Hi, we want a folding toy quadcopter with a camera for next season: a first drone for teenagers (14 and up) and parents, flown in the living room and in the garden on calm, dry days. It goes out under our brand and is built under contract, about 150,000 a year. It has to be cheap. The factory shouldn't need skilled fitting, and a shop should be able to repair it from a few spares.

It should hover for ten minutes on a charge and weigh no more than 150 g ready to fly. Folded, it must go into a bag pocket of 210 x 165 x 60 mm with nothing taken off. The front camera must tilt by hand from level to straight down, and we also want a fixed view of the ground. It has to notice obstacles ahead and on both sides. It flies from our 2.4 GHz handset and sends its picture to a phone over Wi-Fi. People will grab it round the waist, so whatever sticks out there has to take a 15 N grip. Owners swap the battery themselves. We want the battery rule of the electric toy standard, EN 62115: it opens only with a tool, and the screw can't get lost. A broken propeller should come off with a small screwdriver.

The contract maker is an ordinary toy factory with its own toolroom, plastics moulding, forming and blowing, printing and assembly lines. Around it are the usual suppliers of turned, pressed, cast and headed metal parts, springs, rubber, foam, circuit boards, motors and cells. Use whatever suits.

The designer's answer:

Two demands pull against each other: ten minutes in the air from a toy's battery, and a folded size that goes into a bag pocket. The first wants large propellers and the second wants small ones, so I settle the rotors first.

**Ten minutes from a small cell**

I budget 118 g, a weight of 1.16 N. The cheap motor for this class is the coreless brushed 8.5 x 20 mm can. Driving a propeller directly, it suits one of about 65 mm. Driving through gears, it can turn one of 140 mm. Ideal hover power is inversely proportional to the diameter, so the large propeller needs less than half. I put hover at 13 W with 140 mm propellers. At equal efficiency the small ones would take 13 x 140 / 65 = 28 W.

An 800 mAh, 3.7 V pouch holds 2.96 Wh, and I use five sixths of it, 2.47 Wh. That gives 11.4 minutes at 13 W and only 5.3 at 28 W, so direct drive loses. Brushless motors would also do it, but each needs a three-phase controller, which a cheap toy can't carry.

A 9-tooth pinion drives a 60-tooth gear, 6.67 to 1. The motor gives 0.95 mN·m at 1.5 A, so with a tenth lost in the mesh the propeller gets 0.95 x 6.67 x 0.9 = 5.7 mN·m. At about 5,600 rpm I expect 0.5 N of lift from each, 2.0 N in all, or 1.7 times the budgeted weight and 1.4 times the 150 g limit. Hover needs an estimated 3.6 mN·m. The controller limits each motor to 1.8 A, so with the electronics the whole draws 7.6 A at most. The 9 A battery plug and the cell's 10 A protection board both carry that.

**Folding without the arms meeting**

The rotors stand 153 mm apart lengthwise and 151 mm across, which leaves just over 10 mm between discs. Arms hinged at the body's flank, about 25 mm from the centre line, would be 54 mm long, and the motor pod reaches another 18 mm. The hinges are 112 mm apart, so two arms folded toward each other along one side would overlap by about 30 mm. I therefore carry each hinge out on a fixed stub, 43.5 mm from the centre line, and shorten the arm to 38 mm. Folded through 130 degrees, the pods stop about 1 mm short of each other.

The hinge pins are upright. With a level pin, lift would try to fold the arm with 0.5 N x 38 mm = 19 N·mm. With an upright pin only the propeller's drag torque, 5.7 N·mm, acts on the fold. An acetal leaf with a 55 degree nose clicks up into notches under the hub, 4.7 mm from the pin. At an estimated 8.5 N it holds 8.5 x tan 55° x 4.7 = 57 N·mm before friction, ten times what flight asks. Each arm has notches for folding either way, so the same mouldings fit all four corners. Only the motor's direction and the shaft's head differ, so the shop stocks two complete arms as spares.

The motor leads pass the pin on the outside of the fold at a radius of 3.35 mm. Folding takes up 2.27 rad x 3.35 = 7.6 mm of lead, which comes from a loop in the body.

**Keeping tiny gears in mesh**

At module 0.3 the centre distance of 10.5 mm matters more than tooth strength: the tooth force is only 5.7 / 9 = 0.63 N. The arm's upper half holds the motor, shaft down, and two sintered bronze bushes for the 1.96 mm rotor shaft. The lower half has two joined sleeves, pressed over the can and over the lower bush's tower just above the gears, so one moulding sets the distance. The brass pinion comes on the motor. The large gear is acetal, which runs dry and quietly on brass. A cover with the landing foot moulded on closes the pod with three screws.

The shaft is cold headed, with a knurl for the gear and a head that drives the propeller. At 600,000 a year, turning it would waste about half the bar. With one shape of head, either propeller would fit any shaft, and one at the wrong corner would push down. So the anticlockwise propeller has a hexagon 3 mm across flats and the clockwise one a 2.8 mm square, which costs a second heading tool. The hexagon would need a square hole of 3.35 mm and finds 2.96 mm at the mouth. The square would need a hexagonal hole of 3.82 mm and finds 3.16 mm. A wrong propeller stands 4.9 mm too high, and its screw ends 2.1 mm short of the shaft.

**Body, battery and camera**

Two ABS shells with 1 mm walls meet 24 mm above the ground. The stubs split at the same height, so the arms drop over posts in the lower shell and the upper shell closes them in. Eight screws join the body and four close the hinges. At this volume each plastic piece gets its own mould. I draft walls by 1 degree and lean faces by 3 degrees where the mould halves shut on each other, which forms the hinge openings and rim notches without slides. The power button is a tongue of the upper shell.

The cell lies along the belly in a bay 8.8 mm high, for a cell 8 mm thick that can swell. A hard-cased pack would add about 4 g of plastic (4,000 mm² at 1 mm) and help only while the cell is out of the aircraft, because a door covers it inside. But owners swap it, and a bare pouch bent or pierced in a bag can catch fire, so the cell needs that case. Its two walls make the bay 10.8 mm high and wider, and it has to grow downward, because the flight board and the battery's leads fill the room above. The door slides 5 mm back and lifts off. Its M1.6 screw is necked, so it stays in the door, and it runs in a brass insert because it will be undone often.

The camera sits in a head on trunnions under the nose, held by two rubber rings. I considered a servo, but the brief asks for tilt by hand. A bought Wi-Fi video board under the belly brings the downward camera. Three infrared emitters look ahead and to the sides, and one receiver hears the echoes. Each side emitter sits in front of two ribs, 1.3 mm wide and 2.3 mm deep. A 15 N grip acts 2.6 mm above the seam: 39 N·mm on 2.35 mm³ is 17 MPa, under half of what ABS bears.

One flight board carries the controller, gyro, barometer, 2.4 GHz receiver and motor switches. Motors, lamps and video board plug in.

**Assembly and service**

Each arm is built complete: bushes, motor, lower half, shaft, gear, cover. The camera housing is screwed under the lower shell from inside, then the flight board, leaf springs and arms go in from above and the leads are plugged in. The tail lens, nose fascia and emitters drop into place, and the upper shell closes over them. Propellers, cell and door come last. One screw releases a propeller. Twelve release the upper shell, and the arms lift out once unplugged.

**Check against the brief**

- Ten minutes: missed on paper as drawn. It would be 11.4 minutes at the budgeted 118 g, but is too short at 139 g (next line).
- 150 g: open until the guards are weighed. I budget 118 g, but the pieces as drawn add up to about 135 g, or 139 g with the cell's case. That still meets the limit and leaves 11 g for guards, but by power rising with weight to the 1.5 it would cut hover to about 9 minutes. Ten minutes allow 14.8 W, or about 129 g, guards included, so the mouldings have to lose 10 g and the guards' own weight on top. What 1 mm walls can't spare, a larger cell has to make up. The 13 W behind this is an estimate and has to be measured.
- Bag pocket: open until the guards are drawn. Without them it fits at about 185 x 145 x 52 mm, but only with the propellers turned to lie side by side at 45 degrees. Left straight across they reach about 218 mm.
- Camera from level to straight down, and a ground view: met, with 0 to 90 degrees of tilt and a second camera fixed facing down. The rings' grip is to be tested.
- Obstacles on three sides, handset and phone links: provided, to be tested.
- 15 N grip at the waist: met at the side domes by calculation; the shell's flanks are to be tested in the lighter mouldings.
- Battery behind a tool, screw kept: met by the design, to be tested to EN 62115.
- Propeller off with a small screwdriver: met, one screw.
- Repair from a few spares: met for the rotors, since two kinds of arm and two of propeller cover all four corners.
- 150,000 a year: the processes suit it. Without skilled fitting: not shown until unpractised hands have laid the motor leads and pressed the sleeves in a trial build. Cost: open, since parts, moulds and labour still have to be costed.

One weak spot has to go. The propellers have no guards, which saves weight but leaves blades and fingers exposed. Each arm needs a guard that keeps fingers off the blade tips. Fixed rigidly at blade height it would meet the next arm's blade when folded, so it has to fold in on its arm; its shape, weight and fit in the pocket have to be worked out. Two more points stay open. The sleeve on the motor can is stretched by 0.09 mm on 8.5, about 1.1 % or 24 MPa. ABS doesn't bear that for long, least of all beside a warm motor, so the sleeve needs a looser fit or a plastic that creeps less. So do the bushes' seats, which are stretched by 0.05 mm on 5, or 1 %. Then the mesh needs a life test. The leads bend at every fold and need one too. Gears and bushes are unsealed, which suits dry days only.

Not in the model yet, and each holding up its release:
- the cased cell and its bay
- the guards
- the lighter mouldings, with a larger cell if they fall short
- the new fit or plastic of the motor sleeve and the bushes' seats

design.py (build123d, millimetres) builds the pieces and their assembly, and ends with product, the parts list, where each made piece names the folder of its shop programs. Its other words: bodies: what moves as one, the first standing still; joins: how the copies of a body hold; joints: a tree, each at 0 in the pose drawn; after: joints that move first; holds_by: the pair that keeps a setting, or hand, or load; stops: copies that meet at the end of a range; couples: gears, screws, belts and cables; followers: pushed along until they touch; cables: drawn only; order: each copy with the way it comes from, and how far; show: about six seconds of the product at work; bends: pressed aside as the other moves; limbs: a latch, tab or flap that bends as part of its piece; yearly: how many are made in a year; spec: the ratings, loads, sizes and flows of such a product; lead: screwed in along its way; drives: what moves each axis; tools: tool points with their payload; balances: it walks, flies, swims or balances. Part 1 of 2:

FILE: design.py
"""Folding toy camera quadcopter: moulded shells, four swing-in arms, geared coreless motors."""

import math
from functools import cache

from build123d import *


WALL = 1.0
DRAFT = 1.0
SHUT_OFF = 3.0  # draft of a window's edge, where a mould's halves shut on each other
ROUND = WALL / 2  # of the inside corners
PLAY, END_PLAY, SLIP = 0.15, 0.1, 0.2  # beside what moves, over and under a hub, and across a spigot's socket
TIGHT = 0.09  # of a press fit in a moulding, on the diameter
PEG_D, PEG_HOLE = 1.5, 1.65
SEAM = 24  # where the halves of the body, the stubs and the arms meet

# Skeleton
PIVOT_X, PIVOT_Y = 56, 43.5
ARM_ANGLE, ARM_LENGTH = 57, 38
FOLD = 130  # until the pod lies by the flank
CORNERS = {"front left": (1, 1), "front right": (1, -1), "rear left": (-1, 1), "rear right": (-1, -1)}
PROP_ANGLES = {"front left": 82, "front right": 23.5, "rear left": 117, "rear right": 171.5}

# Body: half plan at the seam from tail to nose, and how far its seven sides lean in at each height
PLAN = [(-61.7, 17.3), (-56.5, 21.6), (17.3, 22.2), (29, 31.8), (65.2, 26.2), (70.8, 17)]
TAIL_BOW, SHOULDER_BOW, NOSE_BOW = 2.4, 1.9, 1.2
UPPER_LEAN = [(35, (4.3, 1.4, 0.3, 0.3, 0.3, 0.8, 1.0)), (43, (7.6, 3.5, 0.5, 5.5, 6.5, 6, 5))]
LOWER_LEAN = [(15.6, (2.4, 0.8, 0.25, 0.25, 0.25, 0.25, 0.25)), (12, (4.4, 3.2, 3, 3.2, 3.6, 3.2, 3.2))]
# x, height of the crown, half width, fall to the edge
DECK = [(-68, 35.9, 17.2, 1.1), (-53, 37.9, 17.4, 1.1), (-38, 39.5, 17.7, 1.2), (-15, 41.1, 18, 1.2), (8, 41.8, 18.2, 1.2), (28, 41.4, 18, 1.2), (45, 40.2, 17, 1.1), (57, 38.6, 15.6, 0.9), (66, 36.5, 14.5, 0.7), (74, 33.6, 13.5, 0.6)]
WINGS = [(16, 39.2), (30, 39.2), (45, 38.5), (57, 37.4), (66, 35.5), (75, 32.3)]
DECK_BEVEL, WING_FALL = 0.85, 3.6
DECK_BLENDS = (2, 2, 2, 2, 2.5, 4, 5, 6, 6, 6)  # radius of the deck's edge at each row
BELLY, CHIN_X, CHIN_R, CHIN_ANGLE = 13, 42, 42, 20
BODY_SCREWS = [(-51.5, 18.1), (-14, 18.3), (24.8, 22.2), (60, 20.3)]
BUTTON_X, BUTTON_R, BUTTON_TOP, TONGUE_ROOT, TONGUE_W = 4, 4, 41.75, -4.5, 3.2
SLIT = 0.8  # round the button, wide enough for the mould's steel
PANEL_HALF, TAIL_LOUVRE_X, NOSE_LOUVRE_X = 13.3, (-43.4, -38.9), (56.7, 58.9)
LOUVRES, LOUVRE_PITCH, LOUVRE_SLOT = 15, 1.75, 0.7  # bars a wall thick, so that they fill
GILLS, GILL_Y, GILL_ANGLE = (-31.5, -25.5, -19.5), 19.15, 72
SIDE_EYE, EMITTER_D, LAMP_D, LEAD_PITCH, FLANGE = (-5.5, 19.7, 26.6), 5, 3, 2.54, 0.4
TAIL_LENS = dict(half=10.5, top=30.5, back=-57.6, lamp_z=27.2, ear=2.4)
FASCIA = dict(half=15, top=31.2, back=68.9, eye_z=27.6, ear=1.8)

# Screws: clearance, pilot, counterbore and boss of the 1.7 and the 1.4 thread-forming screws
BIG = dict(clear=1.9, pilot=1.25, head=3.6, boss=3.6)
SMALL = dict(clear=1.6, pilot=1.0, head=3.0, boss=3.1)
SPIGOT_Z, SCREW_SEAT = SEAM - 1, SEAM - 2.2

# Battery bay and door
BAY_HALF, BAY_FRONT, BAY_ROOF = 13.7, 21.5, 23  # 8.8 high, so that the cell can swell by a tenth
DOOR_HALF, DOOR_T, DOOR_TOP, DOOR_SLIDE = 15, 1.2, 22.7, 5
LUG_GATES, LUG_GATE_L, LUG_Y = (-48.5, -7.5), 8.5, 18
LUG_X, LUG_T, LUG_END_Y, LUG_WAY_Y = (7.6, 13.2), 1.1, 16.7, 17  # from the rear end of its gate
RUNNER_Y, RUNNER_END, CLICK_X, CLICK_H = 3.5, -55, -57.2, 0.45
DOOR_SCREW, DOOR_SEAT = (-56.5, -11.5), 15
CAPTIVE = dict(d=1.6, pitch=0.35, length=6, thread=2.3, neck=1.1, keeper=1.4)  # M1.6; its thread can't fall back through the door's keeper hole
INSERT_D, INSERT_L, INSERT_Z = 2.6, 3, 18.6
GRILLE_X, GRILLE_PITCH = (-48.8, 6.3), 2.9
GRILLE_SLOT_PITCH, GRILLE_HOLE_PITCH, GRIP_GROOVES = 5.4, 3.6, (-52.4, -54.4)
CELL = (53, 26, 8)  # an 802650 pouch with its protection board taped on
CELL_PAD, PAD_SQUEEZE, PAD_Y = (7, 8, 3), 0.8, 8.9  # two at each end of the cell
BAY_END = BAY_FRONT - DOOR_T
CELL_X = BAY_END - (CELL_PAD[2] - PAD_SQUEEZE) - CELL[0] / 2
CELL_STOP = 2 * CELL_X - BAY_END
# The cell's plug and the socket on the board's pigtail lie loose behind the cell, and lift out of the bay
INLINE, INLINE_X = dict(long=8, wide=6.4, thick=3.6, nose=4, pitch=2.8), -51.3  # BT2.0
PIGTAIL_X, PIGTAIL_PITCH, PIGTAIL_D, PIGTAIL_CLIP = 19.9, 4.6, 1.3, (-27.5, -3)
# Windows for the pigtail, over the cell, and for the camera's leads and head: from, to, half width, height
WINDOWS = [(-53, -41.5, 9.5, BAY_ROOF), (-24.5, 17, 7.5, BAY_ROOF), (36, 61, 9.3, BELLY)]

# Stubs and arms; u runs outward along the arm
STUB_R, STUB_ROOT_HALF, STUB_L, STUB_H, STUB_BEVEL = 8, 9.2, 36, 7.7, 1.7
BEAM_H, BEAM_HALF, BEAM_TAPER, BEAM_BEVEL = 4.5, 7.3, 0.028, 1.5
BEAM_KNEE, BEAM_LEAN = 2.2, 0.06  # where the bevel starts, and how far the flank has leant in there
HUB_R, SHOULDER_U = 6.2, -1
LOWER_POST, UPPER_POST = 5.6, 3.6
MOTOR_LEAD, LEAD_CLIP_U, LEAD_WINDOW_U, LEAD_WINDOW_DEPTH = 0.7, 11, 1.5, 2.1
# The detent's leaf lies over a rib, between two guides, and is held down at its tail; about 8.5 N on its 55 degree flanks let the arm go at 0.12 N m, 3 N on the pod
LEAF = dict(flank=55, t=1.3, tip_t=1.0, half=4.5, guide=-10.9, rib=-13, tail=-25, peg_u=-22.5, peg_v=2.6, nose_r=4.7, preload=0.3)
LEAF_TOP, NOTCH_Z = SEAM - BEAM_H - 0.1, SEAM - BEAM_H + 0.52
FOLD_RIB_U, LINTEL_V, FLANK_RIB_X = -16.2, 5.6, -28.6
POD_U = 3
POD_FLOOR, COVER_SEAM, POD_TOP = 13, 18.5, 34
POD = {POD_FLOOR: (13.6, 12), COVER_SEAM: (14.4, 12.8), SEAM: (14.7, 13.2), 27.5: (14.1, 12.65), 31: (12.6, 11.4), POD_TOP: (10.1, 9.5)}
POD_SCREWS, POD_SCREW_SEAT, POD_SPIGOT = [(10.7, 7.2), (10.7, -7.2)], 14.3, 16
RECESS_TIP = (13.2, 6.3)  # each screw's recess runs out to a point beside the foot
EAR_U, EAR_Z, EAR_SEAT = -19, 15.7, 17
DISH_VENTS, DISH_VENT_R, COVER_SLOTS, COVER_SLOT_R, BEAM_GROOVE = 5, 6.5, 6, 6.2, (-29.5, -24)
FOOT = [(POD_FLOOR + 0.5, 6.2, 5.5, 16.5), (11, 8.6, 5.3, 16.4), (0, 12.1, 4.6, 15.9)]  # z, inner face, half width, outer face
FOOT_BLEND = 1

# Rotor drive
MODULE, PINION_TEETH, GEAR_TEETH, PINION_SHIFT, BACKLASH = 0.3, 9, 60, 0.5, 0.08
MOTOR_U, MOTOR_D, MOTOR_L, MOTOR_Z, CAP_TOP = -10.5, 8.5, 20, 16.7, 38.9  # an 8520 can
MOTOR_TOP = MOTOR_Z + MOTOR_L
TERMINAL_Y, TERMINAL_H, LEAD_ROOM = 1.3, 1, 1.3  # the leads are soldered flat to two terminals on the can's end
SLEEVE_TOP = 21.2  # of the sleeves that hold motor and lower bush at the gears' centre distance
CAP_SLOTS, CAP_SLOT_W = (130, 230, 70, 290), 1.3
GEAR_Z, GEAR_FACE, GEAR_HUB, GEAR_HOLES, GEAR_HOLE_R = 14.4, 1.9, (13.4, 18), 6, 5.2
BUSH_BORE, BUSH_D, BUSH_L, BUSH_Z = 2, 5, 2, (18.2, 40)  # ISO 2795; each is shut in by its shoulder and the gear or the shaft's head
SHAFT_D, KNURL_D, DRIVE_Z = 1.96, 1.7, (42.05, 47.5)
DRIVES = {"A": (6, 3), "B": (4, 2.8)}  # sides of each propeller's drive, and the width across them; neither goes into the other's hole
SHAFT_TAP = dict(d=1.6, drill=1.25, depth=4.3, thread=3.5)  # M1.6
TOWER_D = 6.8
TOWER_TIGHT = 0.03  # of the sleeve on the tower, which the bush inside it swells and tightens further
PROP_HUB_D, PROP_Z, PROP_SEAT = 8.2, (42.6, 52), 48.7
# radius, leading edge and its height, trailing edge and its height, camber
BLADE = [(2.6, 2.6, 47.0, -2.7, 44.4, 0.1), (6, 4.2, 47.4, -5.6, 43.4, 0.4), (10, 5.2, 47.7, -9.8, 42.6, 0.8), (15, 6.4, 47.9, -12.7, 42.2, 1.1), (21, 7.2, 48, -13.6, 42.3, 1.2),
         (29, 7, 48, -12.8, 42.9, 1.1), (39, 6.3, 48, -11.4, 43.7, 1), (50, 5.5, 48, -9.8, 44.6, 0.8), (59, 4.8, 48, -8.5, 45.4, 0.6), (65, 4.3, 48, -7.6, 45.9, 0.5), (71, 3.8, 48, -6.7, 46.4, 0.4)]
PROP_R, BLADE_T, BLADE_EDGE, TIP_R = 70, 0.9, 0.72, 3.6

# Camera
HOUSING_FLOOR, HOUSING_X, HOUSING_HALF = 5.3, (23.4, 30.3, 64), (19.4, 15.5)
HOUSING_SCREWS = [(33.5, 13.6, 15.2), (53.5, 13.8, 16.6)]  # x, y, seat
TILT_X, TILT_Z, TILT = 60.3, 11.3, 90
HEAD_R, HEAD_FRONT, HEAD_HALF, TRUNNION_D, CHEEK_Y = 5.2, 6.5, 9, 3.2, 9.8
HEAD_PIN = (1.5, 6.3)
DOWN_LENS_X, RECEIVER_X, HOUSING_GROOVES = 38.3, 47, (5, 7.7, 9.7, 12.4)
HOUSING_VENTS = {11.05: (38.5, 42, 45.7, 49.5), 6.35: (38.5, 45.7, 49.2), 3.9: (34.6, 42)}  # y: x of each hole
VIDEO_Z, VIDEO_T, VIDEO_SCREWS = 10.2, 0.8, [(34, -7.8), (51, 8.4)]

# Flight board and its sockets
BOARD_X, BOARD_HALF, BOARD_CORNER, BOARD_Z, BOARD_T = (-25, 31), 15, 1.5, 27.5, 0.8
BOARD_SCREWS = [(x, y) for x in (-8.7, 13) for y in (-11.5, 11.5)]
BOARD_TOP = BOARD_Z + BOARD_T
MOTOR_SOCKET_Y, BAROMETER, AERIAL = 10.5, (-2.5, -10.8), (5.9, 12.9)
SWITCH_H, SWITCH_TRAVEL, BUTTON_GAP, HARNESS_PITCH = 5, 0.25, 0.15, 1.25
FOAM, FOAM_CORNER = (6, 6, 3), 0.8
FOAM_TOP = BOARD_TOP + FOAM[2]
# Sockets stand on z = 0 with their mouths at x = 0, facing +x: width, depth, height, and how far the plug stands out
SOCKETS = {"motor": (5.9, 7.6, 4.8, 2), "harness": (9.3, 5.5, 3.5, 1.5)}  # JST PH, Molex PicoBlade


def lean(height, angle=DRAFT):
    return abs(height) * math.tan(math.radians(angle))


def peg(x, y, root, tip, d, draft=0.6, lead=0.0, mouth=0.0):
    """A round post or core pin, d across at its tip and drafted toward its root; lead chamfers a post's tip, mouth a hole's entry."""
    r, wide, way = d / 2, d / 2 + lean(tip - root, draft), math.copysign(1, tip - root)
    start = [(wide + mouth, root), (wide, root + way * mouth)] if mouth else [(wide, root)]
    end = [(r, tip - way * lead), (r - lead, tip)] if lead else [(r, tip)]
    with BuildPart() as part:
        with BuildSketch(Plane.XZ):
            Polygon((0, root), *start, *end, (0, tip), align=None)
        revolve(axis=Axis.Z)
    return part.part.moved(Pos(x, y, 0))


def pilot(x, y, entry, floor, screw):
    """The cored hole that a thread-forming screw goes into."""
    return peg(x, y, entry, floor, screw["pilot"], mouth=0.2)


def block(x0, x1, y0, y1, root, tip, angle=DRAFT):
    """A rib or pocket with these sides at its tip, drafted toward its root."""
    with BuildPart() as part:
        with Locations(((x0 + x1) / 2, (y0 + y1) / 2, (root + tip) / 2)):
            Box(abs(x1 - x0), abs(y1 - y0), abs(tip - root))
        if angle:
            draft(part.faces().filter_by(Axis.Z, reverse=True), Plane.XY.offset(tip), math.copysign(angle, tip - root))
    return part.part


def web(x, y, angle, length, thickness, root, tip):
    """A rib that runs from a boss toward a wall."""
    return Pos(x, y) * Rot(0, 0, angle) * block(0, length, -thickness / 2, thickness / 2, root, tip, 0.6)


def slot(x, y, angle, length, width, root, tip, draft=0.0):
    with BuildPart() as part:
        with BuildSketch(Plane.XY.offset(tip)):
            with Locations((x, y)):
                SlotOverall(length, width, rotation=angle)
        extrude(amount=root - tip, taper=-draft)
    return part.part


def drop(a, d_a, b, d_b):
    """Two circles and the tangents between them."""
    a, b = Vector(a), Vector(b)
    along, tilt = (b - a).normalized(), math.degrees(math.acos((d_a - d_b) / 2 / (b - a).length))
    left, right = along.rotate(Axis.Z, tilt), along.rotate(Axis.Z, -tilt)
    with BuildSketch() as sketch:
        with BuildLine():
            ThreePointArc(a + left * d_a / 2, a - along * d_a / 2, a + right * d_a / 2)
            Line(a + right * d_a / 2, b + right * d_b / 2)
            ThreePointArc(b + right * d_b / 2, b + along * d_b / 2, b + left * d_b / 2)
            Line(b + left * d_b / 2, a + left * d_a / 2)
        make_face()
    return sketch.sketch


def side_cut(points, half):
    """An outline in x and z, run across the product."""
    with BuildPart() as part:
        with BuildSketch(Plane.XZ):
            with BuildLine():
                Polyline(points, close=True)
            make_face()
        extrude(amount=half, both=True)
    return part.part


def stacked(*levels, ruled=True):
    """A loft through (z, sketch) levels."""
    with BuildPart() as part:
        loft([Pos(0, 0, z) * sketch for z, sketch in levels], ruled=ruled)
    return part.part


def both_sides(shapes):
    return [*shapes, *(shape.mirror(Plane.XZ) for shape in shapes)]


def roots(part, low=-math.inf, high=math.inf):
    """The edges between two heights along which the last feature meets what was there."""
    return part.edges(Select.NEW).filter_by(lambda edge: low < (edge @ 0.5).Z < high)


def upright(edge):
    return abs((edge @ 1 - edge @ 0).Z) > max(4, 0.95 * edge.length)


def heading(corner):
    sx, sy = CORNERS[corner]
    return sy * (ARM_ANGLE if sx > 0 else 180 - ARM_ANGLE)


def hand(corner):
    """+1 where the arm folds anticlockwise and the propeller turns clockwise, seen from above."""
    return math.prod(CORNERS[corner])


def at_pivot(corner):
    sx, sy = CORNERS[corner]
    return Location((sx * PIVOT_X, sy * PIVOT_Y, 0), (0, 0, heading(corner)))


def at_rotor(corner):
    return at_pivot(corner) * Pos(ARM_LENGTH, 0, 0)


def on_stubs(*shapes):
    """Features drawn for an arm that folds toward +y, put on all four stubs."""
    return [at_pivot(c) * (shape if hand(c) > 0 else shape.mirror(Plane.XZ)) for c in CORNERS for shape in shapes]


# ---------------------------------------------------------------- body

def plan(insets):
    """The body's outline with each of its sides moved in."""
    ring = [Vector(PLAN[0][0], -PLAN[0][1]), *map(Vector, PLAN), Vector(PLAN[-1][0], -PLAN[-1][1])]
    inward = [Vector((b - a).Y, -(b - a).X).normalized() for a, b in zip(ring, ring[1:])]
    p = []
    for corner, m, n, i, j in zip(ring[1:], inward, inward[1:], insets, insets[1:]):
        p.append(corner + Vector(i * n.Y - j * m.Y, j * m.X - i * n.X) / m.cross(n).Z)
    q = [Vector(v.X, -v.Y) for v in p]
    with BuildSketch() as sketch:
        with BuildLine():
            SagittaArc(q[0], p[0], TAIL_BOW)
            Polyline(p[:4])
            SagittaArc(p[3], p[4], SHOULDER_BOW)
            Line(p[4], p[5])
            SagittaArc(p[5], q[5], NOSE_BOW)
            Line(q[5], q[4])
            SagittaArc(q[4], q[3], SHOULDER_BOW)
            Polyline(q[3::-1])
        make_face()
    return sketch.sketch


@cache
def flanks(way, wall=0.0):
    """The body's leaning sides above (way 1) or below (-1) the seam; with wall, the room inside them."""
    (knee, first), (end, last) = UPPER_LEAN if way > 0 else LOWER_LEAN
    rise, rest = abs(knee - SEAM), abs(end - knee)
    thick = [wall * math.hypot(1, i / rise) for i in first]
    return stacked((SEAM - way * wall, plan([t - wall * i / rise for t, i in zip(thick, first)])),
                   (knee - way * 0.4 * wall, plan([i + t - 0.4 * wall * i / rise for t, i in zip(thick, first)])),
                   (end, plan([j + wall * math.hypot(1, (j - i) / rest) for i, j in zip(first, last)])))


def crowned(rows, wall, blends=()):
    """A loft along x through sections with a crowned top and bevelled edges."""
    with BuildPart() as part:
        for k, (x, crown, half, fall) in enumerate(rows):
            before, after = rows[max(k - 1, 0)], rows[min(k + 1, len(rows) - 1)]
            top = crown - wall * math.hypot(1, (after[1] - before[1]) / (after[0] - before[0]))
            y, z = half - 0.4 * wall, top - fall
            with BuildSketch(Plane.YZ.offset(x)) as section:
                with BuildLine():
                    ThreePointArc((-y, z), (0, top), (y, z))
                    Polyline((y, z), (y + 8, z - 8 * DECK_BEVEL), (y + 8, 18), (-y - 8, 18), (-y - 8, z - 8 * DECK_BEVEL), (-y, z))
                make_face()
                if blends:
                    fillet(section.vertices().sort_by(Axis.Y)[-2:], blends[k] - wall)
        loft()
    return part.part


@cache
def under_belly(lift=0.0):
    """All that lies under the belly and its rising chin."""
    a, r = math.radians(CHIN_ANGLE), CHIN_R - lift
    start, end = Vector(CHIN_X, BELLY + lift), Vector(CHIN_X + r * math.sin(a), BELLY + CHIN_R - r * math.cos(a))
    far = end + Vector(math.cos(a), math.sin(a)) * 40
    with BuildPart() as part:
        with BuildSketch(Plane.XZ):
            with BuildLine():
                RadiusArc(start, end, -r)
                Polyline(end, far, (far.X, -40), (-90, -40), (-90, start.Y), start)
            make_face()
        extrude(amount=60, both=True)
    return part.part


def stub_outline(inset):
    with BuildSketch() as sketch:
        with BuildLine():
            r, w = STUB_R - inset, STUB_ROOT_HALF - inset
            ThreePointArc((0, -r), (r, 0), (0, r))
            Polyline((0, r), (-STUB_L, w), (-STUB_L, -w), (0, -r))
        make_face()
    return sketch.sketch


def scoop():
    """The flat hollow on top of a stub."""
    with BuildPart() as part:
        with BuildSketch(Plane.XY.offset(SEAM + STUB_H)) as outline:
            Polygon((0.7, 5.9), (-20.1, 6.3), (-14.5, -6.2), (0.7, -5.9), align=None)
            fillet(outline.vertices().sort_by(Axis.X)[:2], 3.2)
        extrude(amount=2.5)
        floor = part.faces().sort_by(Axis.Z)[0]
        chamfer(floor.edges(), 0.75, 1.6, reference=floor)
    return part.part


@cache
def stubs(way, wall=0.0):
    """The halves of the four fixed arm stubs, or the rooms in them; the upper ones rise toward the body round a flat scoop."""
    knee, top = BEAM_H + 0.4, STUB_H + (2 if way > 0 and not wall else -wall)
    bevel = STUB_BEVEL * (top - knee + 0.4 * wall) / (STUB_H - knee)
    with BuildPart() as one:
        add(stacked((SEAM - way * wall, stub_outline(wall)), (SEAM + way * (knee - 0.3 * wall), stub_outline(wall + 0.13)), (SEAM + way * top, stub_outline(wall + bevel))))
        if wall == WALL:
            fillet(one.edges().group_by(Axis.Z)[-1 if way > 0 else 0].sort_by(Axis.X)[1:], ROUND)
        if way > 0 and not wall:
            flat = SEAM + STUB_H
            add(side_cut([(10, flat), (-2, flat), (-24, flat + 1.4), (-40, flat + 1.4), (-40, 40), (10, 40)], 12), mode=Mode.SUBTRACT)
            add(scoop(), mode=Mode.SUBTRACT)
    with BuildPart() as part:
        add(on_stubs(one.part))
        add(block(-70, 70, -19, 19, 0, 50, 0), mode=Mode.SUBTRACT)
    return part.part


@cache
def upper_hull(wall=0.0):
    with BuildPart() as deck:
        add(crowned(DECK, wall, DECK_BLENDS))
        add(flanks(1, wall), mode=Mode.INTERSECT)
        if wall == WALL:
            fillet(roots(deck), ROUND)
    with BuildPart() as part:
        add(crowned([(x, z, 36, WING_FALL) for x, z in WINGS], wall))
        add(flanks(1, wall), mode=Mode.INTERSECT)
        if wall == WALL:
            eaves = part.edges().filter_by(lambda edge: (edge @ 0.5).Z > SEAM + STUB_H and abs((edge @ 1 - edge @ 0).Z) < 2)
            fillet(eaves.filter_by(lambda edge: PLAN[2][0] < (edge @ 0.5).X < PLAN[4][0] - 2), 2 * ROUND)
        add(deck.part)
        add(stubs(1, wall))
        if not wall:
            fillet(roots(part, SEAM + 1, SEAM + STUB_H + 1.2), ROUND)
    return part.part


@cache
def lower_hull(wall=0.0):
    with BuildPart() as part:
        add(flanks(-1, wall))
        add(under_belly(wall), mode=Mode.SUBTRACT)
        if wall == WALL:
            fillet(roots(part), ROUND)
        add(stubs(-1, wall))
        if not wall:
            fillet(roots(part, high=SEAM - 1), ROUND)
    return part.part


def beam_half(s):
    """Half the beam's width at s from the pivot."""
    return BEAM_HALF - BEAM_TAPER * s


@cache
def hinge_mouths(way):
    """The room that each arm sweeps in its stub: one end stops it open, the other folded."""
    stop, knee = SHOULDER_U - 0.02, 0.02 + lean(BEAM_KNEE, SHUT_OFF) - BEAM_LEAN
    with BuildPart() as part:
        with BuildSketch(Plane.XY.offset(SEAM)):
            flank = [Vector(s, beam_half(s) + knee).rotate(Axis.Z, FOLD) for s in (22, 7)]
            Polygon((stop, -11), (11, -11), (11, 14), *flank, (stop, -5), align=None)
        extrude(amount=way * (BEAM_H + PLAY), taper=SHUT_OFF)
    return on_stubs(part.part)


def stop_blocks(way):
    """The block that stops the open arm."""
    return on_stubs(block(-3.2, SHOULDER_U + 0.5, -STUB_R + 0.4, -HUB_R - 0.35, SEAM + way * 6.6, SEAM - way * 0.5))


def fold_ribs(way):
    """The rib behind the wall that stops the folded arm; the upper one joins a pillar and lintel at the end of the hinge mouth."""
    root, tip = SEAM + way * 15, SEAM - way * 2
    with BuildPart() as part:
        add(block(FOLD_RIB_U - 0.6, FOLD_RIB_U + 0.6, 0 if way > 0 else LEAF["half"] + 0.5, STUB_ROOT_HALF, root, tip, 0.6))
        if way > 0:
            add(block(FOLD_RIB_U - 2, -7, LINTEL_V, STUB_ROOT_HALF + 1, root, tip, 0.6))
            fillet(roots(part).filter_by(upright).sort_by(Axis.Y)[:2], 1.5 * ROUND)
    return on_stubs(part.part)


def tail_panel(grow=0.0):
    """The sunken panel on the tail, which ends in a louvred ramp."""
    with BuildPart() as part:
        add(side_cut([(-66, 35.2 - grow), (-44.5 + 0.3 * grow, 36.7 - grow), (-37 + grow, 39.3 - 0.9 * grow), (-37 + grow, 44), (-66, 44)], 20))
        with BuildSketch(Plane.XY.offset(30)) as outline:
            with BuildLine():
                half, front = PANEL_HALF + grow - 0.1, -39.6 + grow
                SagittaArc((front, half), (front, -half), 1.4)
                Polyline((front, -half), (-66, -half), (-66, half), (front, half))
            make_face()
            fillet(outline.vertices().group_by(Axis.X)[-1], 2 + grow)
        extrude(amount=13, taper=-1.5, mode=Mode.INTERSECT)
    return part.part


def nose_panel(grow=0.0):
    with BuildPart() as part:
        add(side_cut([(55.5 - grow, 39.1 - 0.6 * grow), (59.5 - 0.3 * grow, 36.6 - grow), (66 + grow, 35.3 - 1.2 * grow), (66 + grow, 44), (55.5 - grow, 44)], 20))
        add(block(56 - grow, 65.4 + 0.9 * grow, -PANEL_HALF + 0.3 - grow, PANEL_HALF - 0.3 + grow, 43, 30, 1.5), mode=Mode.INTERSECT)
    return part.part


def keyhole(gap=0.0):
    with BuildSketch() as sketch:
        with Locations((BUTTON_X, 0)):
            Circle(BUTTON_R + gap)
        with Locations((TONGUE_ROOT, 0)):
            Rectangle(BUTTON_X - TONGUE_ROOT, TONGUE_W + 2 * gap, align=(Align.MIN, Align.CENTER))
    return sketch.sketch


@cache
def upper_openings():
    """Panels, louvres, gills, and the slit and sign of the power button, which is a tongue of the deck."""
    rows = [(k - (LOUVRES - 1) / 2) * LOUVRE_PITCH for k in range(LOUVRES)]
    tail = [block(TAIL_LOUVRE_X[0], TAIL_LOUVRE_X[1] - 1.9 * (y / 12) ** 2, y - LOUVRE_SLOT / 2, y + LOUVRE_SLOT / 2, 42, 35, 0.6) for y in rows]
    nose = [block(*NOSE_LOUVRE_X, y - LOUVRE_SLOT / 2, y + LOUVRE_SLOT / 2, 41, 35, 0.6) for y in rows]
    gills = both_sides([slot(x, GILL_Y, GILL_ANGLE, 3.1, 1.2, 42, 36.6 + x / 20, DRAFT) for x in GILLS])
    with BuildPart() as slit:
        with BuildSketch(Plane.XY.offset(39.5)):
            add(keyhole(SLIT))
            add(keyhole(), mode=Mode.SUBTRACT)
        extrude(amount=3)
        with BuildSketch(Plane.XY.offset(BUTTON_TOP - 0.25)):
            with Locations((BUTTON_X, 0)):
                Circle(2.7)
                Circle(2.1, mode=Mode.SUBTRACT)
                Rectangle(3, 2.2, align=(Align.MIN, Align.CENTER), mode=Mode.SUBTRACT)
                Rectangle(3, 0.6, align=(Align.MIN, Align.CENTER))
        extrude(amount=1)
    return [tail_panel(), nose_panel(), *tail, *nose, *gills, *slit.part.solids()]


@cache
def upper_notches():
    """Notches in the upper shell's rim for the tail lens, the nose fascia and the side emitters."""
    (x, y, z), r = SIDE_EYE, EMITTER_D / 2 + PLAY
    mouth = r + lean(z - SEAM + 1, SHUT_OFF)
    with BuildPart() as eye:
        with BuildSketch(Plane.XZ.offset(-y - 0.5)):
            with BuildLine():
                ThreePointArc((x - r, z), (x, z + r), (x + r, z))
                Polyline((x + r, z), (x + mouth, SEAM - 1), (x - mouth, SEAM - 1), (x - r, z))
            make_face()
        extrude(amount=-3)
    lens, fascia = TAIL_LENS, FASCIA
    return [block(-66, -59, -lens["half"], lens["half"], SEAM - 1, lens["top"]), block(68, 74, -fascia["half"], fascia["half"], SEAM - 1, fascia["top"]), *both_sides([eye.part])]


@cache
def under_deck():
    """The room in the upper shell, without its ribs and bosses."""
    with BuildPart() as room:
        add(upper_hull(WALL))
        add([tail_panel(WALL), nose_panel(WALL)], mode=Mode.SUBTRACT)
    return room.part


@cache
def make_upper_shell():
    ceiling, collar = SEAM + STUB_H - WALL, SEAM + BEAM_H + END_PLAY
    bosses = [peg(x, y, 42, SPIGOT_Z - 1, BIG["boss"] + 0.15) for x, y in BODY_SCREWS]
    with BuildPart() as room:
        add(under_deck())
        add(fold_ribs(1), mode=Mode.SUBTRACT)
        fillet(roots(room, SEAM, ceiling + 0.1), ROUND)
        add(stop_blocks(1), mode=Mode.SUBTRACT)
        add(both_sides([bosses[0], bosses[1] + web(*BODY_SCREWS[1], 90, 4, 1.6, 42, SEAM - 2)]), mode=Mode.SUBTRACT)
        fillet(roots(room).filter_by(upright), ROUND)
        add(both_sides(bosses[2:]), mode=Mode.SUBTRACT)
        fillet(roots(room, low=SEAM), ROUND)
        add(both_sides([web(FLANK_RIB_X, 15.5, 90, 7, 1.1, 42, SEAM - 2)]), mode=Mode.SUBTRACT)  # braces the flank at the rear stubs
        fillet(roots(room, low=SEAM), ROUND)
        add([peg(*BAROMETER, 43, FOAM_TOP, 5) - peg(*BAROMETER, FOAM_TOP - 1, 44, 3), *on_stubs(peg(LEAF["peg_u"], 0, 42, SEAM - 2, 2.5))], mode=Mode.SUBTRACT)  # for the barometer's foam and the detent springs
        fillet(roots(room, low=SEAM), ROUND)
        add([peg(BUTTON_X, 0, 43, BUTTON_TOP - 1.25, 6), peg(BUTTON_X, 0, 43, BOARD_TOP + SWITCH_H + BUTTON_GAP, 1.8)], mode=Mode.SUBTRACT)  # the button's pad, and its pin over the switch
    with BuildPart() as part:
        add(upper_hull())
        add(room.part, mode=Mode.SUBTRACT)
        add([*hinge_mouths(1), *upper_notches()], mode=Mode.SUBTRACT)
        add(upper_openings(), mode=Mode.SUBTRACT)
        # Pivot posts with their thrust collars, spigots, and the pins that hold the detent springs down
        root = ceiling + WALL / 2
        add(on_stubs(peg(0, 0, root, SPIGOT_Z, UPPER_POST, lead=0.3), peg(0, 0, root, collar, 9.4) - peg(0, 0, collar, root, 7.3)))
        fillet(roots(part), ROUND)
        add(both_sides([peg(x, y, SEAM, SPIGOT_Z, BIG["boss"], lead=0.3) for x, y in BODY_SCREWS]))
        add(on_stubs(peg(LEAF["peg_u"], 0, SEAM, LEAF_TOP, 2.3)))
        add([*both_sides([pilot(x, y, SPIGOT_Z, SPIGOT_Z + 6, BIG) for x, y in BODY_SCREWS]), *on_stubs(pilot(0, 0, SPIGOT_Z, SPIGOT_Z + 6, BIG))], mode=Mode.SUBTRACT)
    return part.part


def bay(grow=0.0):
    """The battery bay and the door's rebate, open at the tail."""
    rebate = DOOR_HALF + 0.2 + grow
    flap = rebate - lean(BAY_ROOF - BELLY - DOOR_T)
    with BuildPart() as room:
        add(block(-70, BAY_END + grow, -BAY_HALF - grow, BAY_HALF + grow, 11, BAY_ROOF + grow))
        fillet(room.edges().filter_by(lambda edge: edge.center().Z > BELLY and edge.center().X > PLAN[0][0]), ROUND + grow)
    return [room.part,
            block(-70, BAY_FRONT + grow, -rebate, rebate, 11, BELLY + DOOR_T + grow),
            block(-70, -57.5 + grow, -flap, flap, 11, BAY_ROOF + grow)]


def door_boss():
    """Takes the brass insert."""
    x, y = DOOR_SCREW
    return [peg(x, y, BAY_ROOF + 0.5, INSERT_Z, 2 * INSERT_D), web(x, y, -90, 3.6, 3, BAY_ROOF + 0.5, INSERT_Z + 0.2)]


def door_click(x=CLICK_X, z=BAY_ROOF):
    """A ridge under the bay's roof, which gives 0.3 as the door's runners click over it."""
    return side_cut([(x - 0.9, z + 0.3), (x - 0.9, z), (x - 0.15, z - CLICK_H), (x + 0.15, z - CLICK_H), (x + 0.9, z), (x + 0.9, z + 0.3)], RUNNER_Y + 1)


def cell_stop():
    """Half the wall behind the cell, tied to roof and side, with a gap for the leads and a fingertip."""
    inner, low = PAD_Y - CELL_PAD[1] / 2 - 0.3, BELLY + DOOR_T + 0.6
    with BuildPart() as part:
        add(block(CELL_STOP - WALL, CELL_STOP, inner, BAY_HALF + 0.4, BAY_ROOF + 0.5, low, 0.6))
        add(block(CELL_STOP - 3.4, CELL_STOP - 0.5, inner, inner + WALL, BAY_ROOF + 0.5, low, 0.6))
        fillet(roots(part).filter_by(upright).sort_by(Axis.Y)[-1], 1.5 * ROUND)
    return part.part


@cache
def lower_openings():
    """What the belly's side of the mould forms: the bay, the lugs' gates, counterbores and the insert's hole."""
    with BuildPart() as room:
        add(bay())
        split(bisect_by=Plane.XZ, keep=Keep.BOTTOM)
        add(cell_stop(), mode=Mode.SUBTRACT)
        fillet(roots(room, low=BELLY + 3), ROUND)
        mirror(about=Plane.XZ)
        add([*door_boss(), door_click()], mode=Mode.SUBTRACT)
    gates = both_sides([block(x, x + LUG_GATE_L, BAY_HALF - 0.5, LUG_Y, 11, BELLY + WALL) for x in LUG_GATES])
    gates += both_sides([block(x + 1, x + LUG_X[1] + 0.6, BAY_HALF - 0.4, DOOR_HALF + 0.1, 11, BELLY + DOOR_T + LUG_T + 0.3, SHUT_OFF) for x in LUG_GATES])  # notches under the bay's walls
    bores = [*both_sides([peg(x, y, 11, SCREW_SEAT, BIG["head"] - 0.1) for x, y in BODY_SCREWS]), *on_stubs(peg(0, 0, 15, SCREW_SEAT, BIG["head"] - 0.1))]
    return [room.part, *gates, *bores, peg(*DOOR_SCREW, INSERT_Z, INSERT_Z + INSERT_L + 1.2, INSERT_D, 0, mouth=0.2)]


@cache
def lug_windows():
    """Windows in the bay's walls, over the gates."""
    return both_sides([block(x - 0.1, x + LUG_GATE_L + 0.1, BAY_HALF + 0.05, LUG_WAY_Y, SEAM + ROUND + 0.1, BELLY + WALL, SHUT_OFF) for x in LUG_GATES])


@cache
def lug_ways():
    """Ways over the belly's ledges, in which the door's lugs slide."""
    return both_sides([block(x + 1, x + LUG_X[1] + 0.5, DOOR_HALF, LUG_WAY_Y, SEAM + 1, BELLY + WALL) for x in LUG_GATES])


def cradle_ribs():
    """Two ribs on the flank behind each side emitter."""
    (x, y, z), near, far = SIDE_EYE, LEAD_PITCH / 2 + 0.5, EMITTER_D / 2 + FLANGE + 0.2
    return [block(x + s * near, x + s * far, y - 2.3, y + 2.5, BELLY + WALL / 2, z + 2, 0.5) for s in (1, -1)]


def emitter_cradles():
    """The ribs' ends above the seam: the emitter's flange lies in their saddle, its leads pass between them, and their backs take a grip on its dome."""
    (x, y, z), r = SIDE_EYE, EMITTER_D / 2 + FLANGE
    with BuildPart() as part:
        add(cradle_ribs())
        add(block(x - 5, x + 5, y - 4, y + 1.05, SEAM, z + 3, 0), mode=Mode.INTERSECT)
        with BuildSketch(Plane.XZ.offset(-y)):
            with Locations((x, z)):
                Circle(r + 0.02)
            with Locations((x, z - 1.7)):
                Rectangle(4 * r, 8, align=(Align.CENTER, Align.MIN))
        extrude(amount=-3, mode=Mode.SUBTRACT)
    return both_sides(part.part.solids())


def pigtail_clip():
    """Two pins that pinch the pigtail, so that a pull doesn't reach its solder joints."""
    x, y = PIGTAIL_CLIP
    return [peg(x, y + s * (PIGTAIL_D - 0.1 + 1), BAY_ROOF + WALL / 2, SEAM + 2.6, 2, lead=0.4) for s in (1, -1)]


def lens_posts():
    """Pegs that locate the lens and the fascia, and stops behind the lamp and the nose emitter."""
    tail, nose = TAIL_LENS, FASCIA
    roof, chin = BAY_ROOF + WALL / 2, 19.6
    return [peg(tail["back"] + 2, 0, roof, tail["lamp_z"] + 1, 1.6), block(nose["back"] - 5.6, nose["back"] - 1.2, -0.5, 0.5, 17, nose["eye_z"] + 1, 0.6) - under_belly(WALL / 2),
            *both_sides([peg(tail["back"] + 1, tail["half"] + 1, roof, 28, 1.7), peg(tail["back"] - 2.1, tail["half"] + 1.5, roof, 26, 1.6),
                         peg(nose["back"] - 2.15, nose["half"], chin, 28, 1.7)])]


@cache
def make_lower_shell():
    leaf_z = LEAF_TOP - LEAF["t"]
    webs = [[web(x, y, angle, 5, 4.4, 12, SEAM - 0.4) for angle in angles] for (x, y), angles in zip(BODY_SCREWS, ((-90,), (90, -90), (130,)))]
    wells = [peg(x, y, 12, SEAM + 2, LOWER_POST) for x, y in BODY_SCREWS]
    with BuildPart() as room:
        add(lower_hull(WALL))
        add(bay(WALL), mode=Mode.SUBTRACT)
        fillet(roots(room, high=SEAM - 0.1).filter_by(lambda edge: edge.length > 5), ROUND)
        add(both_sides([well + ties for well, ties in zip(wells, webs)]), mode=Mode.SUBTRACT)
        fillet(roots(room).filter_by(upright), ROUND)
        floor = room.edges().group_by(Axis.Z)[0].filter_by(Axis.X)
        fillet(floor.filter_by(lambda edge: abs(edge.center().Y) < LUG_END_Y and edge.length > 5), ROUND)  # along the door's rebate
        ribs = [web(FLANK_RIB_X, BAY_HALF, 90, 9, 1.1, 12, BAY_ROOF), *cradle_ribs()]  # the web ties the flank to the bay
        for side in (ribs, [rib.mirror(Plane.XZ) for rib in ribs]):
            add(side, mode=Mode.SUBTRACT)
            fillet(roots(room, high=SEAM), ROUND)
        add(fold_ribs(-1), mode=Mode.SUBTRACT)
        fillet(roots(room).filter_by(upright), ROUND)
        add([*both_sides([wells[3], *(peg(x, y, 12, seat, 4.2) for x, y, seat in HOUSING_SCREWS)]),
             *on_stubs(*(peg(LEAF["peg_u"], v * LEAF["peg_v"], 12, leaf_z, 2.6) for v in (1, -1)))], mode=Mode.SUBTRACT)  # the pegs seat the detent springs
        fillet(roots(room, high=SEAM), ROUND)
        add([*stop_blocks(-1), *on_stubs(block(LEAF["rib"] - 1.4, LEAF["rib"], -5, 8, 12, leaf_z))], mode=Mode.SUBTRACT)  # the ribs that the springs bend over
        add(on_stubs(*both_sides([block(LEAF["guide"] - 0.7, LEAF["guide"] + 0.7, LEAF["half"] + 0.1, STUB_R + 0.2, SEAM - STUB_H, LEAF_TOP - 0.15, 0.6)])), mode=Mode.SUBTRACT)  # their guides
    with BuildPart() as part:
        add(lower_hull())
        add(room.part, mode=Mode.SUBTRACT)
        add(hinge_mouths(-1), mode=Mode.SUBTRACT)
        # Pivot posts, pegs for the detent springs, posts for the board, and the tongues that cap the camera's trunnions
        floor = SEAM - STUB_H + WALL / 2
        add(on_stubs(peg(0, 0, floor, SEAM, LOWER_POST), peg(0, 0, floor, SEAM - BEAM_H - END_PLAY, 7), *(peg(LEAF["peg_u"], v * LEAF["peg_v"], leaf_z - 0.2, leaf_z + 1.6, PEG_D, 0, lead=0.3) for v in (1, -1))))
        fillet(roots(part, high=floor + WALL / 2 + 0.1), ROUND)
        add([*(peg(x, y, BAY_ROOF + WALL / 2, BOARD_Z, SMALL["boss"] + 0.3) for x, y in BOARD_SCREWS), *pigtail_clip()])
        fillet(roots(part), ROUND)
        add([*lens_posts(), *emitter_cradles()])
        add(both_sides([block(TILT_X - 1.35, TILT_X + 1.35, CHEEK_Y + 0.3, CHEEK_Y + 1.6, 17.6, BELLY)]))
        add(block(TILT_X + 3, TILT_X + 4.1, -4, 4, 19.1, TILT_Z + HEAD_R + 0.02))  # stops the camera's head level
        add([*lower_openings(), *lug_windows(), *lug_ways()], mode=Mode.SUBTRACT)
        bosses = [*((x, s * y) for x, y in BODY_SCREWS for s in (1, -1)), *((sx * PIVOT_X, sy * PIVOT_Y) for sx, sy in CORNERS.values())]
        add([peg(x, y, SEAM + 1, SPIGOT_Z, BIG["boss"] + SLIP, 0) for x, y in bosses], mode=Mode.SUBTRACT)
        add([peg(x, y, SEAM, SCREW_SEAT - 1, BIG["clear"], 0) for x, y in bosses], mode=Mode.SUBTRACT)
        add([pilot(x, y, BOARD_Z, BOARD_Z - 3.75, SMALL) for x, y in BOARD_SCREWS], mode=Mode.SUBTRACT)
        add(both_sides([peg(x, y, 18, 12, SMALL["clear"], 0) for x, y, seat in HOUSING_SCREWS]), mode=Mode.SUBTRACT)
        add([block(x0, x1, -half, half, z + 6, z - 0.5, 0) for x0, x1, half, z in WINDOWS], mode=Mode.SUBTRACT)
    return part.part


def door_lugs():
    top = BELLY + DOOR_T
    return both_sides([block(x + LUG_X[0], x + LUG_X[1], BAY_HALF - 0.1, LUG_END_Y, top, top + LUG_T, 0) for x in LUG_GATES])


def door_runners():
    """Two ribs behind the flap that slide on the bay's roof, and bear the thumb while the lugs are in their gates."""
    with BuildPart() as part:
        add(block(-66, RUNNER_END, RUNNER_Y - WALL / 2, RUNNER_Y + WALL / 2, BELLY + DOOR_T / 2, BAY_ROOF - PLAY, 0.6))
        add(flanks(-1, DOOR_T / 2), mode=Mode.INTERSECT)
        add([door_click(x, BAY_ROOF - 0.05) for x in (CLICK_X, RUNNER_END)], mode=Mode.SUBTRACT)  # the ridge's notch, and a lead-in
    return both_sides([part.part])


@cache
def make_battery_door():
    x0, x1 = GRILLE_X
    top = BELLY + DOOR_T
    with BuildPart() as room:
        add(flanks(-1, DOOR_T) & block(-70, 30, -20, 20, top, SEAM, 0))
        fillet(room.edges().filter_by_position(Axis.X, -70, RUNNER_END).filter_by_position(Axis.Y, -1, 1).sort_by(Axis.Z)[0], 2 * ROUND)
    with BuildPart() as part:
        add(flanks(-1))
        add(room.part, mode=Mode.SUBTRACT)
        add(block(-70, BAY_FRONT - 0.2, -DOOR_HALF, DOOR_HALF, BELLY, top, 0) + block(-70, -50, -DOOR_HALF + 0.15, DOOR_HALF - 0.15, top, DOOR_TOP), mode=Mode.INTERSECT)
        add(door_runners())
        fillet(roots(part, high=DOOR_TOP - 1), ROUND)
        add(door_lugs())
        add(peg(*DOOR_SCREW, top - 0.2, DOOR_SEAT + 1.2, 5.3) & block(-70, 0, -BAY_HALF + 0.15, 0, 0, SEAM, 0))
        add(peg(*DOOR_SCREW, DOOR_SEAT, INSERT_Z, 3.9, lead=0.3))  # houses the screw's thread when it is undone
        add([peg(*DOOR_SCREW, BELLY - 1, DOOR_SEAT, BIG["head"] - 0.1), peg(*DOOR_SCREW, BELLY, SEAM, CAPTIVE["keeper"], 0), peg(*DOOR_SCREW, SEAM, DOOR_SEAT + 1.1, BIG["clear"], 0)], mode=Mode.SUBTRACT)
        with BuildSketch(Plane.XY.offset(BELLY)):  # grille: long holes in three rows, round ones in six
            with Locations(((x0 + x1) / 2, 0)):
                with GridLocations(GRILLE_SLOT_PITCH, 2 * GRILLE_PITCH, 10, 3):
                    SlotOverall(3, 1.5)
                with Locations([(0, row * GRILLE_PITCH) for row in (-4, -3, -1, 1, 3, 4)]):
                    with GridLocations(GRILLE_HOLE_PITCH, 0, 15, 1):
                        Circle(0.6)
        extrude(amount=DOOR_T, mode=Mode.SUBTRACT)
        with BuildSketch(Plane.XY.offset(BELLY)):  # grooves between the rows, and the thumb grip with its arrow
            with Locations(((x0 + x1) / 2, 0)):
                with GridLocations(0, GRILLE_PITCH, 1, 10):
                    Rectangle(x1 - x0, 0.6)
            with Locations([(x, 0) for x in GRIP_GROOVES]):
                Rectangle(0.9, 11)
            Polygon((-55.9, -5.5), (-55.9, 5.5), (-58.8, 0), align=None)
        extrude(amount=0.25, mode=Mode.SUBTRACT)
    return part.part


def window_plug(sizes, front):
    """The part of the body's outer form that fills a notch in the upper shell, drafted along x."""
    half, high = sizes["half"] - SLIP / 2, (sizes["top"] - SLIP / 2 - SEAM) / 2
    with BuildPart() as part:
        for x, less in ((sizes["back"], 0), (front, 2 * lean(front - sizes["back"]))):
            with BuildSketch(Plane.YZ.offset(x)):
                with Locations((0, SEAM + high)):
                    RectangleRounded(2 * half - less, 2 * high - less, 1.5)
        loft(ruled=True)
        add(flanks(1).moved(Pos(math.copysign(0.2, front), 0, 0)), mode=Mode.INTERSECT)
    return part.part


@cache
def lens_pockets():
    """The lamp's socket between two pockets."""
    back, z = TAIL_LENS["back"], TAIL_LENS["lamp_z"]
    with BuildPart() as part:
        with BuildSketch(Plane.YZ.offset(back)):
            with Locations((0, z)):
                Circle((LAMP_D + SLIP) / 2)
        extrude(amount=-3.7)
        with BuildSketch(Plane.YZ.offset(back)):
            with Locations((6, z - 0.1), (-6, z - 0.1)):
                RectangleRounded(6.4, 3.8, 0.8)
        extrude(amount=-2.9, taper=DRAFT)
    return part.part.solids()


@cache
def make_tail_lens():
    back, wide = TAIL_LENS["back"], TAIL_LENS["half"] + TAIL_LENS["ear"]
    with BuildPart() as part:
        add(window_plug(TAIL_LENS, -67))
        add(block(back - 1.1, back, -wide, wide, SEAM, TAIL_LENS["top"] - SLIP / 2, 0))  # ears
        add(lens_pockets(), mode=Mode.SUBTRACT)
    return part.part


@cache
def fascia_pockets():
    """The hole for the emitter that looks ahead."""
    with BuildPart() as part:
        with BuildSketch(Plane.YZ.offset(FASCIA["back"])):
            with Locations((0, FASCIA["eye_z"])):
                Circle((EMITTER_D + SLIP) / 2)
        extrude(amount=5, taper=0.6)
    return part.part.solids()


@cache
def make_nose_fascia():
    back, half = FASCIA["back"], FASCIA["half"]
    with BuildPart() as part:
        add(window_plug(FASCIA, 74))
        add(both_sides([block(back - 1.2, back, half - 3, half + FASCIA["ear"], SEAM, 29.5, 0)]))  # ears
        add(fascia_pockets(), mode=Mode.SUBTRACT)
    return part.part


# ---------------------------------------------------------------- arms, drawn about the rotor's axis

def pod_outline(z, inset=0.0):
    with BuildSketch() as sketch:
        with Locations((POD_U, 0)):
            Ellipse(POD[z][0] - inset, POD[z][1] - inset)
    return sketch.sketch


def nose_outline(centre, r):
    """A tongue that runs inward from the pod and ends round."""
    with BuildSketch() as sketch:
        with BuildLine():
            ThreePointArc((centre, r), (centre - r, 0), (centre, -r))
            Polyline((centre, -r), (-4, -r), (-4, r), (centre, r))
        make_face()
    return sketch.sketch


def beam_outline(inset, end):
    u0, s1 = SHOULDER_U - ARM_LENGTH + end, ARM_LENGTH - 6
    w0, w1 = beam_half(SHOULDER_U) - inset, beam_half(s1) - inset
    with BuildSketch() as sketch:
        Polygon((u0, -w0), (-6, -w1), (-6, w1), (u0, w0), align=None)
    return sketch.sketch


@cache
def beam(way, wall=0.0):
    """Half the bevelled beam with its hub, or the room in it."""
    knee, top = BEAM_KNEE - 0.3 * wall, BEAM_H - wall
    bevel = BEAM_BEVEL * (top - knee) / (BEAM_H - BEAM_KNEE)
    with BuildPart() as part:
        add(stacked((SEAM - way * wall, beam_outline(wall, wall)), (SEAM + way * knee, beam_outline(wall + BEAM_LEAN, wall + lean(knee, SHUT_OFF))),
                    (SEAM + way * top, beam_outline(wall + BEAM_LEAN + bevel, wall + lean(top, SHUT_OFF)))))
        add(peg(-ARM_LENGTH, 0, SEAM - way * wall, SEAM + way * top, 2 * (HUB_R - wall - 0.12), 1.5))
        if wall == WALL and way > 0:
            fillet(part.edges().group_by(Axis.Z)[-1], ROUND)
    return part.part


def dish(sink=0.0):
    """The hollow in the pod's top."""
    with BuildPart() as part:
        with BuildSketch(Plane.XZ):
            Polygon((0, POD_TOP - 2.4 - sink), (3, POD_TOP - 2.4 - sink), (11, POD_TOP + 1 - sink), (11, POD_TOP + 3), (0, POD_TOP + 3), align=None)
        revolve(axis=Axis.Z)
    return part.part.moved(Pos(POD_U - 0.3, 0, 0))


@cache
def upper_arm_hull(wall=0.0):
    levels = [z for z in POD if z >= SEAM]
    with BuildPart() as part:
        add(stacked(*((z - wall * (0.3, 0.2, 0.45, 0.6)[k], pod_outline(z, wall * (1, 1, 0.9, 0.83)[k])) for k, z in enumerate(levels)), ruled=False))
        add(dish(1.1 * wall), mode=Mode.SUBTRACT)
        if wall == WALL:
            fillet(roots(part), ROUND)
        add(beam(1, wall))
    return part.part


@cache
def motor_bore():
    """The seat for the can's upper end, which stops on its rim, under a room in which the leads turn down into their slots."""
    top, r, seat = MOTOR_TOP, MOTOR_D / 2, (MOTOR_D - TIGHT) / 2
    with BuildPart() as part:
        with BuildSketch(Plane.XZ) as section:
            Polygon((0, SLEEVE_TOP), (r + 0.25, SLEEVE_TOP), (r + 0.07, top - 2.8), (seat, top - 2.5), (seat, top), (r - 0.5, top), (r - 0.6, top + LEAD_ROOM), (0, top + LEAD_ROOM), align=None)
            fillet(section.vertices().group_by(Axis.Y)[-1].sort_by(Axis.X)[-1], ROUND)
        revolve(axis=Axis.Z)
    return part.part.moved(Pos(MOTOR_U, 0, 0))

@cache
def lead_slot():
    """A slot down the tower, along +x from its axis. It has two parts, drafted against each other, that meet on a slant across the wall: the outer one with the cap's notch, and the inner one."""
    mouth, ceiling, r = SEAM + BEAM_H - WALL - 0.4, MOTOR_TOP + LEAD_ROOM, MOTOR_D / 2 + 0.2
    inside = side_cut([(0, mouth), (r + lean(ceiling - mouth, SHUT_OFF), mouth), (r, ceiling), (0, ceiling)], 2)
    return slot(4.9, 0, 0, 3, CAP_SLOT_W, CAP_TOP + 1, mouth, 0.6) - inside, block(2, 6, -CAP_SLOT_W / 2, CAP_SLOT_W / 2, mouth, ceiling, 0.6) & inside


def round_motor(angles, shape):
    return [Pos(MOTOR_U, 0) * Rot(0, 0, a) * shape for a in angles]


@cache
def cap_slots():
    """Notches in the motor's cap that run down the tower; the inner two are open at its mouth, and the leads that lie in them clock the motor as it goes in."""
    return [*round_motor(CAP_SLOTS[:2], lead_slot()[0]), *round_motor(CAP_SLOTS[2:], slot(5.1, 0, 0, 2.7, 1, CAP_TOP + 1, 34.2, SHUT_OFF))]


@cache
def lead_grooves():
    return round_motor(CAP_SLOTS[:2], lead_slot()[1])


@cache
def make_arm_upper():
    ceiling = SEAM + BEAM_H - WALL
    with BuildPart() as room:
        add(upper_arm_hull(WALL))
        add(peg(MOTOR_U, 0, CAP_TOP, ceiling - 0.3, MOTOR_D + 2.25), mode=Mode.SUBTRACT)
        fillet(roots(room, low=ceiling + 0.1), ROUND)
        add(peg(0, 0, POD_TOP, SLEEVE_TOP, TOWER_D), mode=Mode.SUBTRACT)
        fillet(roots(room, low=ceiling), ROUND)
        add([peg(u, v, POD_TOP, POD_SPIGOT, SMALL["boss"]) for u, v in POD_SCREWS], mode=Mode.SUBTRACT)
        add([web(u, v, math.copysign(50, v), 3.5, 1.8, POD_TOP, SEAM + 0.2) for u, v in POD_SCREWS], mode=Mode.SUBTRACT)
    with BuildPart() as part:
        add(upper_arm_hull())
        add(peg(MOTOR_U, 0, SEAM + 1.5, CAP_TOP, MOTOR_D + 1.95, 2.2))
        fillet(roots(part), ROUND)
        fillet(part.edges().sort_by(Axis.Z)[-1], 0.6)
        add(peg(0, 0, 31.2, BUSH_Z[1] + BUSH_L - 0.2, TOWER_D))
        fillet(roots(part), ROUND)
        add(room.part, mode=Mode.SUBTRACT)
        add([peg(EAR_U, 0, ceiling + 0.5, COVER_SEAM + 1, SMALL["boss"], lead=0.3), peg(-ARM_LENGTH, 0, ceiling + 0.5, SEAM + PLAY, UPPER_POST + 2.3)])
        fillet(roots(part), ROUND)
        add([peg(0, 0, SEAM, SLEEVE_TOP, TOWER_D), peg(0, 0, SLEEVE_TOP, BUSH_Z[0] + 0.2, TOWER_D, 0, lead=0.25)])
        add([peg(u, v, SEAM, POD_SPIGOT, SMALL["boss"], lead=0.3) for u, v in POD_SCREWS])
        add([motor_bore(), *cap_slots(), *lead_grooves()], mode=Mode.SUBTRACT)
        with BuildSketch(Plane.XZ):  # seats for the two bushes
            r, (low, high) = BUSH_D / 2 - 0.025, BUSH_Z
            Polygon((0, low), (r + 0.3, low), (r, low + 0.45), (r, low + BUSH_L), (2.05, low + BUSH_L), (1.85, high), (r, high), (r, high + BUSH_L - 0.45), (r + 0.3, high + BUSH_L), (0, high + BUSH_L), align=None)
        revolve(axis=Axis.Z, mode=Mode.SUBTRACT)
        with BuildSketch(Plane.XY.offset(29)):  # vents in the dish
            with Locations((1, 0)):
                with PolarLocations(DISH_VENT_R, DISH_VENTS, start_angle=-110, angular_range=275):
                    Circle(1.45)
        extrude(amount=6, mode=Mode.SUBTRACT)
        add(peg(-ARM_LENGTH, 0, SEAM + BEAM_H, SEAM, UPPER_POST + 0.25, mouth=0.3), mode=Mode.SUBTRACT)
        add([pilot(u, v, POD_SPIGOT, POD_SPIGOT + 5.5, SMALL) for u, v in POD_SCREWS] + [pilot(EAR_U, 0, COVER_SEAM + 1, SEAM + 1, SMALL)], mode=Mode.SUBTRACT)
    return part.part


def detent_ridge(z, half):
    """The detent's nose, and with a lower tip its notch; drawn about the pivot, on the side of the body."""
    r = LEAF["nose_r"]
    with BuildPart() as part:
        with BuildSketch(Plane.YZ.offset(-r)):
            foot = 0.2 + 1.2 / math.tan(math.radians(LEAF["flank"]))
            Polygon((-foot, z - 1.2), (foot, z - 1.2), (0.2, z), (-0.2, z), align=None)
        extrude(amount=half, both=True)
    return part.part


def detent_notches():
    """One for the open arm, and one for each way of folding, so that one arm serves all four corners."""
    return [Pos(-ARM_LENGTH, 0) * Rot(0, 0, a) * detent_ridge(NOTCH_Z, 0.9) for a in (0, FOLD, -FOLD)]


@cache
def wire_slit():
    """The hub's rim and both shoulders are cut away, so that no wall meets the leads at any angle of the fold."""
    return block(-ARM_LENGTH - HUB_R - 1, -ARM_LENGTH + LEAD_WINDOW_U, -BEAM_HALF - 1, BEAM_HALF + 1, SEAM + 1, SEAM - LEAD_WINDOW_DEPTH, SHUT_OFF)


@cache
def lower_arm_hull(wall=0.0):
    with BuildPart() as part:
        add(stacked((COVER_SEAM - wall, pod_outline(COVER_SEAM, wall)), (SEAM + wall, pod_outline(SEAM, wall))))
        add(beam(-1, wall))
    return part.part


@cache
def make_arm_lower():
    bottom = SEAM - BEAM_H
    with BuildPart() as room:
        add(lower_arm_hull(WALL))
        add([block(-ARM_LENGTH - HUB_R, -ARM_LENGTH + 5.8, -8, 8, bottom, bottom + 1.65), block(-ARM_LENGTH, EAR_U - 3, -8, 8, bottom, bottom + 1.3)], mode=Mode.SUBTRACT)  # thicker over the notches and the groove
    with BuildPart() as part:
        add(lower_arm_hull())
        add(stacked((COVER_SEAM, nose_outline(EAR_U + 1.6, 5.3)), (bottom + 1, nose_outline(EAR_U + 1.6, 5.45))))
        add(room.part, mode=Mode.SUBTRACT)
        # The bridge's two sleeves are pressed over the can and the lower bush's tower, just above the gears, and set their centre distance
        with BuildSketch(Plane.XY.offset(COVER_SEAM)):
            half = [(MOTOR_U - 2, 5.1), (MOTOR_U + 0.8, 5.3), (-6.8, 8.7), (-4.5, 10.3), (-1.5, 3.8)]
            Polygon(*((u, -v) for u, v in half), *half[::-1], align=None)
        extrude(amount=1.2)
        sleeves = ((MOTOR_U, MOTOR_D, TIGHT), (0, TOWER_D, TOWER_TIGHT))
        add([*(peg(u, 0, COVER_SEAM, SLEEVE_TOP, d + 1.9 * WALL) for u, d, tight in sleeves), block(MOTOR_U, 0, -2, 2, COVER_SEAM, SLEEVE_TOP - 0.2)])
        add([peg(u, 0, SLEEVE_TOP, COVER_SEAM - 1, d - tight, 0, mouth=0.3) for u, d, tight in sleeves], mode=Mode.SUBTRACT)
        add([peg(-ARM_LENGTH + LEAD_CLIP_U, s * (MOTOR_LEAD - 0.05 + PEG_D) / 2, bottom + 1, SEAM + 0.3, PEG_D, 0, lead=0.3) for s in (1, -1)])  # pinch the leads
        add(peg(-ARM_LENGTH, 0, bottom, SEAM, LOWER_POST + 0.35, 0, mouth=0.25), mode=Mode.SUBTRACT)
        add([peg(EAR_U, 0, SEAM, COVER_SEAM + 1, SMALL["boss"] + SLIP, 0), peg(EAR_U, 0, SEAM, COVER_SEAM - 1, SMALL["clear"], 0), wire_slit()], mode=Mode.SUBTRACT)
        add(detent_notches(), mode=Mode.SUBTRACT)
        add(block(*BEAM_GROOVE, -0.9, 0.9, bottom - 1, bottom + 0.2), mode=Mode.SUBTRACT)
    return part.part


def foot_outline(inner, half, outer, inset=0.0):
    bow = half * half / 20
    with BuildSketch() as sketch:
        with BuildLine():
            u, v = outer - inset, half - inset
            ThreePointArc((u - bow, -v), (u, 0), (u - bow, v))
            Polyline((u - bow, v), (inner + inset, v), (inner + inset, -v), (u - bow, -v))
        make_face()
        if not inset:
            fillet(sketch.vertices(), FOOT_BLEND)
    return sketch.sketch


@cache
def cover_hull(wall=0.0):
    with BuildPart() as part:
        add(stacked((POD_FLOOR + wall, pod_outline(POD_FLOOR, 0.9 * wall)), (COVER_SEAM + wall, pod_outline(COVER_SEAM, 0.9 * wall))))
        add(stacked((POD_FLOOR + wall, nose_outline(MOTOR_U, 5 - 0.8 * wall)), (COVER_SEAM + wall, nose_outline(MOTOR_U, 5.6 - 0.8 * wall))))
        if wall:
            add(stacked((POD_FLOOR + 2, foot_outline(8.8, *FOOT[0][2:], wall + 0.1)), (2.5, foot_outline(11.4, 4.7, FOOT[-1][3], wall))))
    return part.part


@cache
def cover_bores():
    with BuildPart() as recess:
        with BuildSketch(Plane.XY.offset(POD_SCREW_SEAT)):
            add(drop(POD_SCREWS[0], SMALL["head"] + 0.1, RECESS_TIP, 1))
        extrude(amount=POD_FLOOR - 1 - POD_SCREW_SEAT)
    return [*both_sides([recess.part]), peg(EAR_U, 0, POD_FLOOR + 1.5, EAR_SEAT, SMALL["head"])]
